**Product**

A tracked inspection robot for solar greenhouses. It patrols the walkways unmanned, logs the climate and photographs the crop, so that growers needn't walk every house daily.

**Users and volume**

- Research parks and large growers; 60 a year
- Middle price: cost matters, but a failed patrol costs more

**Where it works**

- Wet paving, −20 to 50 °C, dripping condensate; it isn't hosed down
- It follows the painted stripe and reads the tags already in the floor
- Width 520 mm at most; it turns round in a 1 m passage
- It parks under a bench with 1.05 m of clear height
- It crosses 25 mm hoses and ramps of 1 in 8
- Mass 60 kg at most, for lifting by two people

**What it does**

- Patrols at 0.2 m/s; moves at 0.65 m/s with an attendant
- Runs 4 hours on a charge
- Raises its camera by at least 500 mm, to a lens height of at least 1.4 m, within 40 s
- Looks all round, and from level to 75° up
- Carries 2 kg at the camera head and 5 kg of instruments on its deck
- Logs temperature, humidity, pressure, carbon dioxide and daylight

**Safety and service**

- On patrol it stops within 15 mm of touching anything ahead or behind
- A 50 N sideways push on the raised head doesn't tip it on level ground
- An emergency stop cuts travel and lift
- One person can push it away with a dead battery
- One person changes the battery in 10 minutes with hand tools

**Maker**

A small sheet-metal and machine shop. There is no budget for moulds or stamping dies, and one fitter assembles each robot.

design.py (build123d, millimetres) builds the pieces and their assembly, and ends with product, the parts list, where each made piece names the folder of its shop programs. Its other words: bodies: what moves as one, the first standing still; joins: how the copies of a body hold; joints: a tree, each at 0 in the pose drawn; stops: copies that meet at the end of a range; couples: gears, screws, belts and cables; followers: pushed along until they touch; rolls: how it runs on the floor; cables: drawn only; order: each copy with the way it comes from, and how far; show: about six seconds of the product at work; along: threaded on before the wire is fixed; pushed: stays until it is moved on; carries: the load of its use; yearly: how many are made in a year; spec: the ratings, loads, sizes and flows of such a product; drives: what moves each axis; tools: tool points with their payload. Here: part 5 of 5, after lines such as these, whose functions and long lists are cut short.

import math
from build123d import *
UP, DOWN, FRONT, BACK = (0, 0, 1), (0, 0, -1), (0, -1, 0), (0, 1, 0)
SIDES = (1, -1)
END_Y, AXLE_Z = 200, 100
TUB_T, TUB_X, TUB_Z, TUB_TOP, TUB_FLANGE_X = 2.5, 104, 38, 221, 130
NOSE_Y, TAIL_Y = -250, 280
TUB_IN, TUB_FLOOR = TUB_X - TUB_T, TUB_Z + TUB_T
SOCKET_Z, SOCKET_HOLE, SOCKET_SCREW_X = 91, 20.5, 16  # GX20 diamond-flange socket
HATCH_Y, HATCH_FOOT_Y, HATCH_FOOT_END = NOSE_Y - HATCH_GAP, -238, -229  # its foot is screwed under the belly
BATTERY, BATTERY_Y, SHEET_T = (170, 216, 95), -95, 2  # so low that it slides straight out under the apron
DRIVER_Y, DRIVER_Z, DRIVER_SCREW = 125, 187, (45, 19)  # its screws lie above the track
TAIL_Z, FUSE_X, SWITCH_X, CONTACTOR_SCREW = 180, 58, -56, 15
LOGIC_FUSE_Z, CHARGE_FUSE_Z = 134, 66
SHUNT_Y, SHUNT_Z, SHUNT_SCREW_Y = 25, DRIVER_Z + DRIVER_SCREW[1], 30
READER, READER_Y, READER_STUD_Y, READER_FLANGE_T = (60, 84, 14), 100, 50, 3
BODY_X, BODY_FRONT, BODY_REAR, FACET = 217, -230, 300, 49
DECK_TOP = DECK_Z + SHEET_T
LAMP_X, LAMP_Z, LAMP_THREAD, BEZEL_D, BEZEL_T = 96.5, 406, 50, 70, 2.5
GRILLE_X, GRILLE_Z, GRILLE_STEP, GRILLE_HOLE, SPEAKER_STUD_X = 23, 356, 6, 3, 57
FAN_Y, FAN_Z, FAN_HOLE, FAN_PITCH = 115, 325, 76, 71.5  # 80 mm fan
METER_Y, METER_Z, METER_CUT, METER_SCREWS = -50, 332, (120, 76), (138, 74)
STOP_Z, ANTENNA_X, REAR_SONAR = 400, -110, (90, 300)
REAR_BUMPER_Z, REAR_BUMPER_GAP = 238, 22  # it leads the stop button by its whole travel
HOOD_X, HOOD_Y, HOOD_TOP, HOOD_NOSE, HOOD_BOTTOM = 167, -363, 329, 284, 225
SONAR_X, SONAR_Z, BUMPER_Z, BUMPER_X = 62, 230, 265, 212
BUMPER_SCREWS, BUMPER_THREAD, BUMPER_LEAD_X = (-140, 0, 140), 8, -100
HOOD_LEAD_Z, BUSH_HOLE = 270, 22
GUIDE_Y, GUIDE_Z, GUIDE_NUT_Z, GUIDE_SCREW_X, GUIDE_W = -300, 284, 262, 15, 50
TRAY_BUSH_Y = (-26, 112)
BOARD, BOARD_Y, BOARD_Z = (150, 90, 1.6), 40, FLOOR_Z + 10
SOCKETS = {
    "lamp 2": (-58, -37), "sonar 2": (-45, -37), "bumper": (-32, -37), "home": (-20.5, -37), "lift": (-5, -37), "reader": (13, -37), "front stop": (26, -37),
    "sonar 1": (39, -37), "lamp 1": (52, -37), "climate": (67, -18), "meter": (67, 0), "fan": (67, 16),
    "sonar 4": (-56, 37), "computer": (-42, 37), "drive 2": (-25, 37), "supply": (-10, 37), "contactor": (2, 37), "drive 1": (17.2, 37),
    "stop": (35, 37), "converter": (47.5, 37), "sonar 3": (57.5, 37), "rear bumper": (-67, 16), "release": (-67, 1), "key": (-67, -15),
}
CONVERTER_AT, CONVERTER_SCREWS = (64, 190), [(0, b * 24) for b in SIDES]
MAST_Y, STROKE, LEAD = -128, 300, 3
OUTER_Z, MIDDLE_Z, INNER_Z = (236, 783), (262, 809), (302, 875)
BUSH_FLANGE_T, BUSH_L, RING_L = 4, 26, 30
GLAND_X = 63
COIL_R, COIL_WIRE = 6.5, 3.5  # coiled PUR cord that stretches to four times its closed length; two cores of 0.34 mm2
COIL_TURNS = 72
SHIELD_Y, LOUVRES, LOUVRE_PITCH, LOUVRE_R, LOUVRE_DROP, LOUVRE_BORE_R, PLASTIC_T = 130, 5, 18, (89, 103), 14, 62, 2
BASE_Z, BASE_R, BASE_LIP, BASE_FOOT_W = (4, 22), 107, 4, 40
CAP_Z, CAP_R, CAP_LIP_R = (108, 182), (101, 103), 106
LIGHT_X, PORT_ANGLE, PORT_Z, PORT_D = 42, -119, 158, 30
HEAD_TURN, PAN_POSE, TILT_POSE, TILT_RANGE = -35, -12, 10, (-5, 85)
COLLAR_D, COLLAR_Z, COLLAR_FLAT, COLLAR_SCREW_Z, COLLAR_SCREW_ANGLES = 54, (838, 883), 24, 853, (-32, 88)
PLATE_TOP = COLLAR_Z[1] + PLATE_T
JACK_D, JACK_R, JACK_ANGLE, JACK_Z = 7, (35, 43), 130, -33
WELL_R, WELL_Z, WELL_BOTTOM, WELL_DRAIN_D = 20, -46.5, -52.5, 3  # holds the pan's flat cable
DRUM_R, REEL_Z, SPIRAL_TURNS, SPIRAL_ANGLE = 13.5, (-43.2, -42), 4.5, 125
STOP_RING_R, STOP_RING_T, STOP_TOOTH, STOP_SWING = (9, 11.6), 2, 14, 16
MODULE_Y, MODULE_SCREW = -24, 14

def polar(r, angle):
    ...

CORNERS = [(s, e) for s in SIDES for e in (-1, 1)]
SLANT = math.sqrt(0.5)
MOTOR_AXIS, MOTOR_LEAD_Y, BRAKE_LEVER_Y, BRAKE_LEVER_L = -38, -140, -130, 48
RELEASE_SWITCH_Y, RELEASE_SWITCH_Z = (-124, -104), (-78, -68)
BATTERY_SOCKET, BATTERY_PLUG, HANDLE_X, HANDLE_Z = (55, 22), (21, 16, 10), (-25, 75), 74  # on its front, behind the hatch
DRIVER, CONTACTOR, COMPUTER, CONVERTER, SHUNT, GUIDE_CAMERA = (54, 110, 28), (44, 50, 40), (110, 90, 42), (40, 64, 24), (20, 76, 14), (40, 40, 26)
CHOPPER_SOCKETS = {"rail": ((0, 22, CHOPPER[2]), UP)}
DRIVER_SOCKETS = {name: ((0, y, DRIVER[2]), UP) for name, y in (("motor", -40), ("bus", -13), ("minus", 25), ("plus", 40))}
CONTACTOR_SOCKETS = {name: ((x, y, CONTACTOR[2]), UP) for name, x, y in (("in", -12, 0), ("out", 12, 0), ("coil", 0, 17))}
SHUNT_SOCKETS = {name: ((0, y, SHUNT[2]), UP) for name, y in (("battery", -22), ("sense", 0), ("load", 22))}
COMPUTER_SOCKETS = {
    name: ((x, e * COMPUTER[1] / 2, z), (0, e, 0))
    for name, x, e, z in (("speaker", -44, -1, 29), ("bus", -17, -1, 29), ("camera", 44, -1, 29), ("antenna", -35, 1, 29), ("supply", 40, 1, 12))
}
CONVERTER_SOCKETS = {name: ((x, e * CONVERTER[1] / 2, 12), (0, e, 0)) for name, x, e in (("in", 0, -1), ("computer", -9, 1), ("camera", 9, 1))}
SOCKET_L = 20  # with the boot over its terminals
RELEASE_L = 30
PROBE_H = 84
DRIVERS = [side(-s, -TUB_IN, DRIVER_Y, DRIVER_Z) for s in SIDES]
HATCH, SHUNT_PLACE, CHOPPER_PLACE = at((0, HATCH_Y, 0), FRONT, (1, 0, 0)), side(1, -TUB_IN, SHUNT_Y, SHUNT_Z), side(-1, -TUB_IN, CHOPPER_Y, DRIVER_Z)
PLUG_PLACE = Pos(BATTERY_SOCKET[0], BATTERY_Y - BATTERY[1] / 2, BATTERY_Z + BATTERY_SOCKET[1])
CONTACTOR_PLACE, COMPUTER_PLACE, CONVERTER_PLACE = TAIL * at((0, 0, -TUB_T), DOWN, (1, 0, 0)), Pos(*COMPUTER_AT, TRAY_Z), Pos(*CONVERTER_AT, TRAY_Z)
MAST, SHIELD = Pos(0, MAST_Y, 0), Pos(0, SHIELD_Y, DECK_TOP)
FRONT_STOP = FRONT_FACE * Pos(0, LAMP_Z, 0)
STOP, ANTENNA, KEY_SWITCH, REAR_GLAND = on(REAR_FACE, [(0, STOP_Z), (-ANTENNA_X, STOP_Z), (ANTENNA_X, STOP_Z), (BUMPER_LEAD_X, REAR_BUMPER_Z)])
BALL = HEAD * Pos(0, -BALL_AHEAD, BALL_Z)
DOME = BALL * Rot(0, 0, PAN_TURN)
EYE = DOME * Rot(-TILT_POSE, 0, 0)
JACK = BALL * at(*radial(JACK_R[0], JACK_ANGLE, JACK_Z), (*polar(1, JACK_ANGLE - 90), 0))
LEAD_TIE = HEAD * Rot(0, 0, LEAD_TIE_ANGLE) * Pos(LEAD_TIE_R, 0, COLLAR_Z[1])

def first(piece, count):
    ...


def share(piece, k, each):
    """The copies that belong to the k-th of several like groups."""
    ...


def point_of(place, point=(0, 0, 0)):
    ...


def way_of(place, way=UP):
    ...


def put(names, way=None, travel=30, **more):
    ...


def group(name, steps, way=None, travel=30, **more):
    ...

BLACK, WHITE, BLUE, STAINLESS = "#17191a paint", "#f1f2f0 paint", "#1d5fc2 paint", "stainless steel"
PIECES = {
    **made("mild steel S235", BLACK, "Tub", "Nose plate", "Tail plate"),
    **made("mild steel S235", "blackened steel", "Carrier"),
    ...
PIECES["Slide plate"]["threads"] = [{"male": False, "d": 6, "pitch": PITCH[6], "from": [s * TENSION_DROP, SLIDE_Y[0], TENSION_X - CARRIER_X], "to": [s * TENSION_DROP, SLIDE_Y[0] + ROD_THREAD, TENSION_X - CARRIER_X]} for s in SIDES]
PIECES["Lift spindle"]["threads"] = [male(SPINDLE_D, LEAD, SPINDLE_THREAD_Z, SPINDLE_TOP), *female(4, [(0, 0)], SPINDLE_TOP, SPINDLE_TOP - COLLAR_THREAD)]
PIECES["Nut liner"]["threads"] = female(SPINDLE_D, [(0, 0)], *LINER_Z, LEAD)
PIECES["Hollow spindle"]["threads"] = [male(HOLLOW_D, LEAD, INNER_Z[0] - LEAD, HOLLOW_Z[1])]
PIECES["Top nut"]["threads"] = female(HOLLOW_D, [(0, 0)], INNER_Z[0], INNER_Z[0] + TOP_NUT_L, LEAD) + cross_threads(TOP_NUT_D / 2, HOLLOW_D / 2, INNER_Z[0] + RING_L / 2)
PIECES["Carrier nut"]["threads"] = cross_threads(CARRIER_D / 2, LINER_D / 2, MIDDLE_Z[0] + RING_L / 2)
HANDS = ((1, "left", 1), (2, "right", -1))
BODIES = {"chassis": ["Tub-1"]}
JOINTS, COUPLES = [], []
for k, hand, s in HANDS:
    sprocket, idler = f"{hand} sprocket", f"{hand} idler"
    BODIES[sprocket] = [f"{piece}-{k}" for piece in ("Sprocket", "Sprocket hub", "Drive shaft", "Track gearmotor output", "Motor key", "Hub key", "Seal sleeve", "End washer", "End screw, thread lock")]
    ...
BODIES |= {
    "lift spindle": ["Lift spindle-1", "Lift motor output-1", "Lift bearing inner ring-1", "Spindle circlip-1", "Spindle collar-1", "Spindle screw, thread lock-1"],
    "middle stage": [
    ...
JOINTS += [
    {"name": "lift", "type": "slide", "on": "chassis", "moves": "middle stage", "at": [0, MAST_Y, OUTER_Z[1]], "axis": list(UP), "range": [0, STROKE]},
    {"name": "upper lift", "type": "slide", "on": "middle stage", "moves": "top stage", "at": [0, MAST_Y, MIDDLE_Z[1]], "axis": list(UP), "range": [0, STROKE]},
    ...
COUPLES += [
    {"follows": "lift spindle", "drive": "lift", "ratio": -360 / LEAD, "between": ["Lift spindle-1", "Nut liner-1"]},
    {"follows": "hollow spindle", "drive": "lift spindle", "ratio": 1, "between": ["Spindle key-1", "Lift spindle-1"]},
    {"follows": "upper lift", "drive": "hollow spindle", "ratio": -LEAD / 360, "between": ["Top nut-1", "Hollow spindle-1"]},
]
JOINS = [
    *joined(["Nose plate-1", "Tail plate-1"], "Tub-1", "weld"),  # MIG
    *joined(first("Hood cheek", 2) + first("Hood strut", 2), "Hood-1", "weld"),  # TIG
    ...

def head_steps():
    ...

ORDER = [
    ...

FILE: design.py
    *[put(share("Cover screw, nylon patch", k, 2), (s * SLANT, e * SLANT, 0), 12) for k, (s, e) in enumerate(CORNERS, 1)],
    *group("fan panel", [
        put("Fan panel-1"), put(["Fan-1", *first("Meter nut", 4)], (-1, 0, 0), 10), put("Filter mat-1", (1, 0, 0), 10), put(["Fan guard-1", "Power meter-1"], (1, 0, 0), 25), put(first("Fan screw", 4) + first("Meter screw, nylon patch", 4), (1, 0, 0), 45),
        put(first("Fan nut", 4), (-1, 0, 0), 10),
    ], (1, 0, 0), 40),
    *group("vent panel", [put("Vent panel-1"), put(first("Vent nut", 4), (1, 0, 0), 10), put("Filter mat-2", (-1, 0, 0), 10), put("Fan guard-2", (-1, 0, 0), 10), put(first("Vent screw, nylon patch", 4), (-1, 0, 0), 20)], (-1, 0, 0), 40),
    *[put(share("Panel screw, nylon patch", k, 4), (s, 0, 0), 12) for k, _, s in HANDS],
    *group("head", head_steps(), UP, 45), *[put(f"Collar screw, thread lock-{k}", (*polar(1, HEAD_TURN + a), 0), 15) for k, a in enumerate(COLLAR_SCREW_ANGLES, 1)],
]


# Cables


def cable(d, finish, *corners, body="chassis"):
    """A lead laid in straight runs between corners, which are rounded."""
    corners = [Vector(c) for c in corners]
    runs = [b - a for a, b in zip(corners, corners[1:])]
    through = [(corners[0], runs[0])]
    for k, (corner, before, after) in enumerate(zip(corners[1:], runs, runs[1:])):
        cut = min(4 * d, before.length * (0.9 if k == 0 else 0.48), after.length * (0.9 if k == len(runs) - 2 else 0.48))
        through += [(corner - before.normalized() * cut, before), (corner + after.normalized() * cut, after)]
    through.append((corners[-1], runs[-1]))
    return {"d": d, "finish": finish, "through": [[body, [round(v, 2) for v in p], [round(v, 3) for v in way.normalized()]] for p, way in through]}


def plug(name, height, aside=0):
    """A socket of the controller board, and the point above it where its lead turns."""
    x, y = SOCKETS[name]
    return (x + aside, BOARD_Y + y, BOARD_Z + BOARD[2]), (x + aside, BOARD_Y + y, height)


def into(place, socket, lead, aside=0):
    """The point in front of a bought unit's socket where its lead turns, and the socket's mouth."""
    point, out = socket
    return [point_of(place, Vector(point) + Vector(aside, 0, 0) + Vector(out) * far) for far in (6 + lead, 6)]


def via_tray(k, dx, dy, high, low):
    return (dx, TRAY_BUSH_Y[k] + dy, high), (dx, TRAY_BUSH_Y[k] + dy, low)


def camera_lead():
    """From the converter through the deck gland, up the coil, through its tie and round the bracket to the jack."""
    lead = cable(COIL_WIRE, "#e2e4e0 rubber", *into(CONVERTER_PLACE, CONVERTER_SOCKETS["camera"], 22)[::-1], (CONVERTER_AT[0], 250, 330), (GLAND_X, MAST_Y, 400), (GLAND_X, MAST_Y, DECK_TOP + 23))
    low, high, steps = Vector(GLAND_X - COIL_R, MAST_Y, DECK_TOP + 30), Vector(COLLAR_D / 2 + 10, MAST_Y, COLLAR_Z[1] - 2), 4 * COIL_TURNS - 1
    for k in range(steps + 1):
        f = k / steps
        point = low + (high - low) * f + Vector(*polar(COIL_R, 90 * k), 0)
        way = ((high - low) / (2 * math.pi * COIL_TURNS) + Vector(*polar(COIL_R, 90 * k + 90), 0)).normalized()
        lead["through"].append(["chassis" if f < 0.25 else "middle stage" if f < 0.75 else "top stage", [round(v, 2) for v in point], [round(v, 3) for v in way]])
    loop = [
        (LEAD_TIE, (4, 0, -COIL_WIRE / 2), (1, 0, 0)), (LEAD_TIE, (12, 0, 7), UP), (BALL, (47, 36, -54), (0, 0.1, 1)),
        (BALL, (34, 44, -39), (-1, 0.4, 0.5)), (BALL, (0, 50, JACK_Z), (-1, 0, 0)), (JACK, (8, 0, JACK_R[1] - JACK_R[0] + 4), (-1, 0, 0)),
    ]
    lead["through"] += [["top stage", point_of(place, p), way_of(place, Vector(way).normalized())] for place, p, way in loop]
    return lead


def pan_spiral():
    """A flat cable wound on edge round the yoke's drum, like a clock spring. Between drum and well it gives 0.7 of a turn either way."""
    start, z, steps = SPIRAL_ANGLE - 10 - 360 * SPIRAL_TURNS, (WELL_Z + REEL_Z[0]) / 2, round(6 * SPIRAL_TURNS)
    turns = [(WELL_R - 0.6 - (WELL_R - DRUM_R - 2) * k / steps, start + 60 * k) for k in range(steps)]
    wound = [("top stage" if k < steps / 2 else "pan", DOME, (*polar(r, angle), z), (*polar(1, angle + 90), 0)) for k, (r, angle) in enumerate(turns)]
    to_well = [("top stage", DOME, (*polar(r, start - back), high), (*polar(1, start - back + lean), -0.1)) for r, back, high, lean in ((27, 160, -37, 100), (25, 100, -38.5, 100), (21, 45, -41.3, 110))]
    return [
        ("top stage", JACK, (0, 0, 0), DOWN), *to_well, ("top stage", DOME, (*polar(WELL_R - 0.5, start - 20), REEL_Z[0] + 0.5), (*polar(1, start + 70), -0.5)), *wound,
        ("pan", DOME, (*polar(DRUM_R + 2, SPIRAL_ANGLE - 10), REEL_Z[1] - 0.6), (*polar(0.5, SPIRAL_ANGLE + 80), 1)), ("pan", DOME, (*polar(20, SPIRAL_ANGLE), -35), (*polar(0.4, SPIRAL_ANGLE), 1)),
    ]


def over_tilt_axis(x, z):
    """A lead's way to the camera module. It passes close by the tilt axis, where tilting hardly changes its length."""
    return [("pan", DOME, (x - 3, 4, -4), (0.2, -1, 0.8)), ("tilt", EYE, (x, -5, z / 2), FRONT), ("tilt", EYE, (x, MODULE_Y + 1.6, z), FRONT)]


def head_leads(d, *stops):
    """Two thin bundles side by side, out and back."""
    through = lambda up: [[body, point_of(place, Vector(p) + Vector(0, 0, up)), way_of(place, Vector(way).normalized())] for body, place, p, way in stops]
    return [{"d": d, "finish": finish, "through": through(e * 0.55 * d)} for finish, e in zip((RED, DARK), SIDES)]


RED, DARK, GREY = "red rubber", "black rubber", "grey rubber"
TERMINAL_Y, MOTOR_X, MOTOR_Y = TAIL_Y - 40, TUB_IN + MOTOR_AXIS, END_Y + MOTOR_LEAD_Y
LOOM_X, LOOM_Z, SOCKET_END_Y = 60, 197, HATCH_Y - SHEET_T + SOCKET_L
RELEASE_SWITCHES = [(s * (TUB_IN + sum(RELEASE_SWITCH_Z) / 2), END_Y + sum(RELEASE_SWITCH_Y) / 2, AXLE_Z + 5) for s in SIDES]


def from_battery(s, z):
    """A lead's way from the battery's plug, up behind the hatch, and through a bight over the battery that lets the plug come out of the nose."""
    x, y, low = point_of(PLUG_PLACE, (s * 5.5, -BATTERY_PLUG[1], 0))
    return (x, y, low), (x, y - 17, low), (x, y - 17, z), (x, -180, z), (-50 + s * 5.5, -180 - s * 5.5, z), (-50 + s * 5.5, -110 + s * 5.5, z)


# Supply rails
#   24 V, 30 A: battery, its own 40 A fuse, battery plug, main fuse, main switch. The charging socket joins behind the main fuse, through a 10 A fuse of its own.
#   All minus leads meet on the shunt, so that the power meter counts drive, logic and charging current.
#   Drive rail, 24 V, 25 A peak, 4 mm2: main switch, contactor, the two motor drivers. The brake chopper lies across it, and burns at 31 V what the battery won't take.
#   Logic rail, 24 V, 5 A, 1 mm2: main switch, 10 A fuse, controller board. Computer and sensors stay on during a stop.
#   Lift rail, 24 V, 2.1 A: from the logic rail through the board's relay.
#   12 V, 3 A: converter, for the computer and the ball camera. 5 V, 3 A: the board's regulator, good for 60 V, for its logic, ultrasonic sensors and Hall encoder.
# Loads and inputs
#   Track motors, their encoders and brakes: each by one hybrid lead from its driver; the board's "drive" sockets bring RS-485, the brake supply, both limits and the speed limit.
#   Stop buttons ("stop", "front stop"): in series, they alone feed the contactor's coil, the brakes and the lift relay. Either one, pressed, cuts the tracks and the lift, and the brakes close.
#   Release switches ("release"): both lie in series with the stop buttons, so that nothing drives while a brake is held open by hand.
#   The ball camera stays on with the sensors: its steppers stall under 0.7 N on the ball.
#   Bumpers ("bumper", "rear bumper"): wired to both drivers' forward and reverse limit inputs. Pressed, each stops the tracks at peak torque, and leaves the way back free.
#   Key switch ("key"): without it the drivers hold 0.2 m/s, whatever the bus asks. From that speed the robot stops on wet paving in 10 of an edge's 14 mm:
#   3 to trip it, 2 in 10 ms, and 5 of skid at a friction of 0.4. An attendant's key frees the full 0.65 m/s, for transfers that he watches.
#   Lift motor and Hall encoder: the board's bridge ("lift"). Home switch: "home". Lamps and fan: switched outputs.
#   Ultrasonic sensors, tag reader, power meter, climate probe: RS-485 sockets. The light sensor hangs on the climate probe.
#   Guidance camera, loudspeaker, antenna: the computer. Pan and tilt steppers: the camera module, fed from the converter by the coiled lead and a flat cable that plugs into it.
# In body and tub the leads are laced into looms, whose ties aren't drawn
# The leads that pass a gland or the apron get their plug housings afterward; the contacts are crimped on before.
CABLES = [
    cable(4, RED, *from_battery(1, 158), (LOOM_X, -90, 162), (LOOM_X, -30, LOOM_Z), (50, 66, 210), (50, 190, 210), (FUSE_X, 215, TAIL_Z + 4), (FUSE_X, TERMINAL_Y, TAIL_Z + 4)),
    cable(4, DARK, *from_battery(-1, 164), (-60, -70, SHUNT_Z), *into(SHUNT_PLACE, SHUNT_SOCKETS["battery"], 21.5)),
    cable(4, RED, (FUSE_X, TERMINAL_Y, TAIL_Z - 4), (FUSE_X, 205, 160), (SWITCH_X, 205, 160), (SWITCH_X, TERMINAL_Y, TAIL_Z - 5)),
    cable(4, RED, (SWITCH_X + 5, TERMINAL_Y, TAIL_Z + 2), (SWITCH_X + 5, 214, TAIL_Z + 2), *into(CONTACTOR_PLACE, CONTACTOR_SOCKETS["in"], 17)),
    *[cable(4, RED, *into(CONTACTOR_PLACE, CONTACTOR_SOCKETS["out"], 50, 3 * s)[::-1], *into(driver, DRIVER_SOCKETS["plus"], 30)) for s, driver in zip(SIDES, DRIVERS)],
    *[cable(4, DARK, *into(SHUNT_PLACE, SHUNT_SOCKETS["load"], 26, 2.5 * s)[::-1], (s * 38, 68, 202), (s * 38, 125, 202), *into(driver, DRIVER_SOCKETS["minus"], 28)) for s, driver in zip(SIDES, DRIVERS)],

    *[cable(7, DARK, *into(driver, DRIVER_SOCKETS["motor"], 42)[::-1], (s * 16, MOTOR_Y - 15, DRIVER_Z), (s * 45, MOTOR_Y - 30, 165), (s * MOTOR_X, MOTOR_Y, 154), (s * MOTOR_X, MOTOR_Y, AXLE_Z + 32)) for s, driver in zip(SIDES, DRIVERS)],
    cable(3, DARK, (-3, SOCKET_END_Y, SOCKET_Z), (-3, -216, SOCKET_Z), (-14, -216, 60), (-28, -236, 64), (-34, -236, 172), (-80, -195, 182), (-80, 10, 182), (-66, 30, 188), *into(SHUNT_PLACE, SHUNT_SOCKETS["load"], 16, 6)),
    cable(3, RED, (3, SOCKET_END_Y, SOCKET_Z), (3, -216, SOCKET_Z), (14, -216, 60), (28, -236, 64), (34, -236, 172), (68, -195, 176), (68, -20, 176), (10, 30, 160), (10, 50, CHARGE_FUSE_Z), (10, 195, CHARGE_FUSE_Z), (4, 215, CHARGE_FUSE_Z), (4, TERMINAL_Y, CHARGE_FUSE_Z)),
    *[cable(3, finish, *into(CHOPPER_PLACE, CHOPPER_SOCKETS["rail"], 14, aside)[::-1], *into(DRIVERS[0], DRIVER_SOCKETS[pole], 12, aside)) for finish, pole, aside in ((RED, "plus", -4.5), (DARK, "minus", 4.5))],
    cable(3, RED, (0, TERMINAL_Y, CHARGE_FUSE_Z + 5), (0, 222, CHARGE_FUSE_Z + 5), (22, 222, 92), (22, 222, 148), (FUSE_X + 6, 218, 150), (FUSE_X + 6, 222, TAIL_Z - 2), (FUSE_X + 6, TERMINAL_Y, TAIL_Z - 2)),
    cable(2.5, RED, (SWITCH_X - 6, TERMINAL_Y, TAIL_Z + 2), (SWITCH_X - 6, 220, TAIL_Z + 2), (SWITCH_X - 6, 218, 150), (-22, 218, 148), (-4, 218, LOGIC_FUSE_Z), (-4, TERMINAL_Y, LOGIC_FUSE_Z)),
    cable(2.5, RED, (4, TERMINAL_Y, LOGIC_FUSE_Z), (4, 170, LOGIC_FUSE_Z), *via_tray(1, -2, 5, 268, 150)[::-1], *plug("supply", 268, 2)[::-1]),
    cable(2.5, DARK, *into(SHUNT_PLACE, SHUNT_SOCKETS["load"], 40, -6)[::-1], *via_tray(1, -2, -5, 262, 210)[::-1], *plug("supply", 262, -2)[::-1]),
    cable(2.5, GREY, *into(SHUNT_PLACE, SHUNT_SOCKETS["sense"], 30)[::-1], *via_tray(0, 1, 5.5, 285, SHUNT_Z)[::-1], (150, METER_Y - 20, METER_Z), (BODY_X - 20, METER_Y - 20, METER_Z)),
    *[cable(1.5, STAINLESS, (s * (MOTOR_X - BRAKE_LEVER_L + 3), END_Y + BRAKE_LEVER_Y, AXLE_Z), (s * 16, END_Y, AXLE_Z), (s * 2, TAIL_Y - RELEASE_L, AXLE_Z)) for s in SIDES],
    *[cable(4, GREY, *plug(f"drive {k}", 274), *via_tray(1, s * 5.5, 0, 274, DRIVER_Z), into(DRIVERS[k - 1], DRIVER_SOCKETS["bus"], 0)[1]) for k, _, s in HANDS],
    cable(3, GREY, *plug("contactor", 280), *via_tray(1, 1.5, 2, 280, 197), *into(CONTACTOR_PLACE, CONTACTOR_SOCKETS["coil"], 20)),
    cable(3, GREY, *plug("stop", 300), (0, 225, STOP_Z), (0, BODY_REAR - 42, STOP_Z)),
    cable(3, GREY, *plug("front stop", 330), (44, MAST_Y - 12, LAMP_Z), (0, MAST_Y - 46, LAMP_Z), point_of(FRONT_STOP, (0, 0, -42))),
    cable(3, GREY, *plug("key", 320), (-ANTENNA_X, 225, STOP_Z), point_of(KEY_SWITCH, (0, 0, -42))),
    cable(3, GREY, *plug("rear bumper", 305), (-BUMPER_LEAD_X, 130, 305), (-BUMPER_LEAD_X + 8, 235, REAR_BUMPER_Z + 20), point_of(REAR_GLAND, (0, 0, -40)), point_of(REAR_GLAND, (0, 0, REAR_BUMPER_GAP))),
    cable(3, GREY, *plug("release", 283), *via_tray(0, 0.5, -5.5, 283, 176), (-18, 50, 176), (*RELEASE_SWITCHES[1][:2], 135), RELEASE_SWITCHES[1]),
    cable(2, GREY, *[(x, y + 6, z + up) for (x, y, z), up in zip(sorted(2 * RELEASE_SWITCHES), (0, 20, 20, 0))]),
    cable(5, GREY, *plug("lift", 270), *via_tray(0, -3.5, -3, 270, 200), (-3.5, MAST_Y + 32, 200)),
    cable(3, GREY, *plug("reader", 262), *via_tray(0, 4, 0, 262, 190), (4, 45, 190), (0, READER_Y, 110), (0, READER_Y, TUB_Z + READER[2] + 6.5)),
    cable(2.5, GREY, *plug("home", 290), (-42, MAST_Y, 305), (-20, MAST_Y - 42, 310), (0, MAST_Y - 34, 305), (0, MAST_Y - 34, MIDDLE_Z[0] + RING_L / 2 + 12)),
    *[cable(3, GREY, *plug(f"lamp {k}", 340), (s * LAMP_X, -140, LAMP_Z), (s * LAMP_X, BODY_FRONT + 44 - BEZEL_T, LAMP_Z)) for k, _, s in HANDS],
    *[cable(3, GREY, *plug(f"sonar {k}", HOOD_LEAD_Z), (s * (SONAR_X - 4), -170, HOOD_LEAD_Z), (s * (SONAR_X - 4), -265, HOOD_LEAD_Z), (s * SONAR_X, -305, SONAR_Z), (s * SONAR_X, HOOD_Y + 24, SONAR_Z)) for k, _, s in HANDS],
    *[cable(3, GREY, *plug(f"sonar {k + 2}", 285), (s * REAR_SONAR[0], 235, REAR_SONAR[1]), (s * REAR_SONAR[0], BODY_REAR - 24, REAR_SONAR[1])) for k, _, s in HANDS],
    cable(3, GREY, *plug("bumper", 280), (-SONAR_X - 4, -170, HOOD_LEAD_Z), (-SONAR_X - 4, -265, HOOD_LEAD_Z), (BUMPER_LEAD_X, -320, BUMPER_Z), (BUMPER_LEAD_X, HOOD_Y, BUMPER_Z)),
    cable(2.5, GREY, *plug("fan", 290), (150, FAN_Y - 38, 290), (BODY_X - SHEET_T - 25, FAN_Y - 38, FAN_Z - 20)),
    cable(4, GREY, *plug("meter", 300), (150, METER_Y, METER_Z), (BODY_X - 20, METER_Y, METER_Z)),
    cable(4, GREY, *plug("climate", 340), (0, SHIELD_Y, 390), (0, SHIELD_Y, DECK_TOP + BASE_Z[1] - 12)),
    cable(2.5, GREY, point_of(SHIELD, (0, 0, BASE_Z[1] + PROBE_H)), point_of(SHIELD, (0, 0, 130)), point_of(SHIELD, (LIGHT_X, 0, 145)), point_of(SHIELD, (LIGHT_X, 0, CAP_Z[1] - 16))),
    cable(3, GREY, *plug("converter", 265), (CONVERTER_AT[0], 115, 265), *into(CONVERTER_PLACE, CONVERTER_SOCKETS["in"], 18)),
    cable(3, GREY, *into(CONVERTER_PLACE, CONVERTER_SOCKETS["computer"], 28)[::-1], *into(COMPUTER_PLACE, COMPUTER_SOCKETS["supply"], 15)),
    cable(3, GREY, *plug("computer", 255), into(COMPUTER_PLACE, COMPUTER_SOCKETS["bus"], 0)[1]),
    cable(3, DARK, *into(COMPUTER_PLACE, COMPUTER_SOCKETS["camera"], 16)[::-1], (90, 100, 295), (90, -120, 280), (SONAR_X + 4, -190, HOOD_LEAD_Z), (SONAR_X + 4, GUIDE_Y, HOOD_LEAD_Z), (GUIDE_CAMERA[0] / 2, GUIDE_Y, HOOD_LEAD_Z)),
    cable(2.5, DARK, *into(COMPUTER_PLACE, COMPUTER_SOCKETS["speaker"], 16)[::-1], (-85, 90, 310), (-70, -140, GRILLE_Z), (-35, -180, GRILLE_Z), (-35, BODY_FRONT + SHEET_T + 21, GRILLE_Z)),
    cable(3, DARK, *into(COMPUTER_PLACE, COMPUTER_SOCKETS["antenna"], 17)[::-1], (ANTENNA_X, 258, STOP_Z), (ANTENNA_X, BODY_REAR - 14, STOP_Z)),
    camera_lead(),
    *head_leads(0.3, *pan_spiral(), ("pan", DOME, (-16, 17, -20), (-0.2, -0.3, 1)), *over_tilt_axis(-13, -5)),
    *head_leads(1.2, ("pan", DOME, (-6, 19, -22), (-1, 0, 0.5)), ("pan", DOME, (-11, 15, -12), (-0.2, -1, 1)), *over_tilt_axis(-9.5, 3)),
    *head_leads(1.2, ("tilt", EYE, (3, 0, 20.5), (-1, 0, 0)), ("tilt", EYE, (-8, -8, 14), (-0.3, -1, -0.3)), ("tilt", EYE, (-9, MODULE_Y + 1.6, 10), FRONT)),
]

product = {
    "name": "Tracked greenhouse inspection robot",
    "yearly": 60,
    "pieces": PIECES,
    "bodies": BODIES,
    "joins": JOINS,
    "joints": JOINTS,
    "couples": COUPLES,
    "stops": [
        {"joint": "lift", "at": 0, "between": ["Carrier nut-1", "Mast foot-1"]},
        {"joint": "lift", "at": STROKE, "between": ["Spindle hub-1", "Spindle collar-1"]},
        {"joint": "upper lift", "at": 0, "between": ["Top nut-1", "Carrier nut-1"]},
        {"joint": "upper lift", "at": STROKE, "between": ["Top nut-1", "Stop pin-1"]},
        {"joint": "tilt", "at": TILT_RANGE[0] - TILT_POSE, "between": ["Camera eye-1", "Camera yoke-1"]},
        {"joint": "shutter", "at": 0, "between": ["Eye shutter-1", "Camera yoke-1"]},
        *[{"joint": "pan stop", "at": s * STOP_SWING, "between": ["Pan stop ring-1", "Camera bowl-1"]} for s in SIDES],
    ],
    "followers": [
        {"joint": "shutter", "between": ["Eye shutter-1", "Camera eye-1"], "pushed": True},
        {"joint": "pan stop", "between": ["Pan stop ring-1", "Camera yoke-1"], "pushed": True},
    ],
    "drives": [
        *[{"joint": f"{hand} sprocket", "by": [f"Track gearmotor-{k}", f"Track gearmotor output-{k}"], "rated": 14, "peak": 28, "speed": 450, "brake": True} for k, hand, _ in HANDS],
        # Both stages rise together: 400 N at 10 mm/s on the middle tube is 200 N at 20 mm/s at the head. The screws lock themselves.
        {"joint": "lift", "by": ["Lift motor-1", "Lift motor output-1"], "rated": 400, "peak": 600, "speed": 10},
        {"joint": "pan", "by": ["Pan motor-1", "Pan motor shaft-1"], "rated": 0.03, "peak": 0.034, "speed": 30},
        {"joint": "tilt", "by": ["Tilt motor-1", "Tilt motor shaft-1"], "rated": 0.03, "peak": 0.034, "speed": 20},
    ],
    "rolls": {"along": list(FRONT), "wheels": [[f"{hand} sprocket", f"Sprocket-{k}"] for k, hand, _ in HANDS]},
    "tools": [{"on": "Head plate-1", "at": [0, MAST_Y, PLATE_TOP], "payload_kg": 2}],
    "carries": [{"on": ["Deck-1"], "newtons": 50}],
    "cables": CABLES,
    "order": ORDER,
    "show": [
        {"move": {"roll": 300}, "seconds": 1.5},
        {"move": {"lift": STROKE, "pan": -75, "tilt": -TILT_POSE}, "seconds": 2},
        {"light": True, "seconds": 0.4},
        {"move": {"pan": 110, "tilt": 55}, "seconds": 1.4},
        {"move": {"lift": 0, "pan": 0, "tilt": 0}, "seconds": 1.4},
        {"move": {"roll": 0}, "seconds": 1.5},
    ],
    "spec": {"size": [729, 458, 1012], "grams": 45000, "volts": 24, "watts": 120, "run_hours": 4, "use": "vehicle, wet", "celsius": [-20, 50]},
}
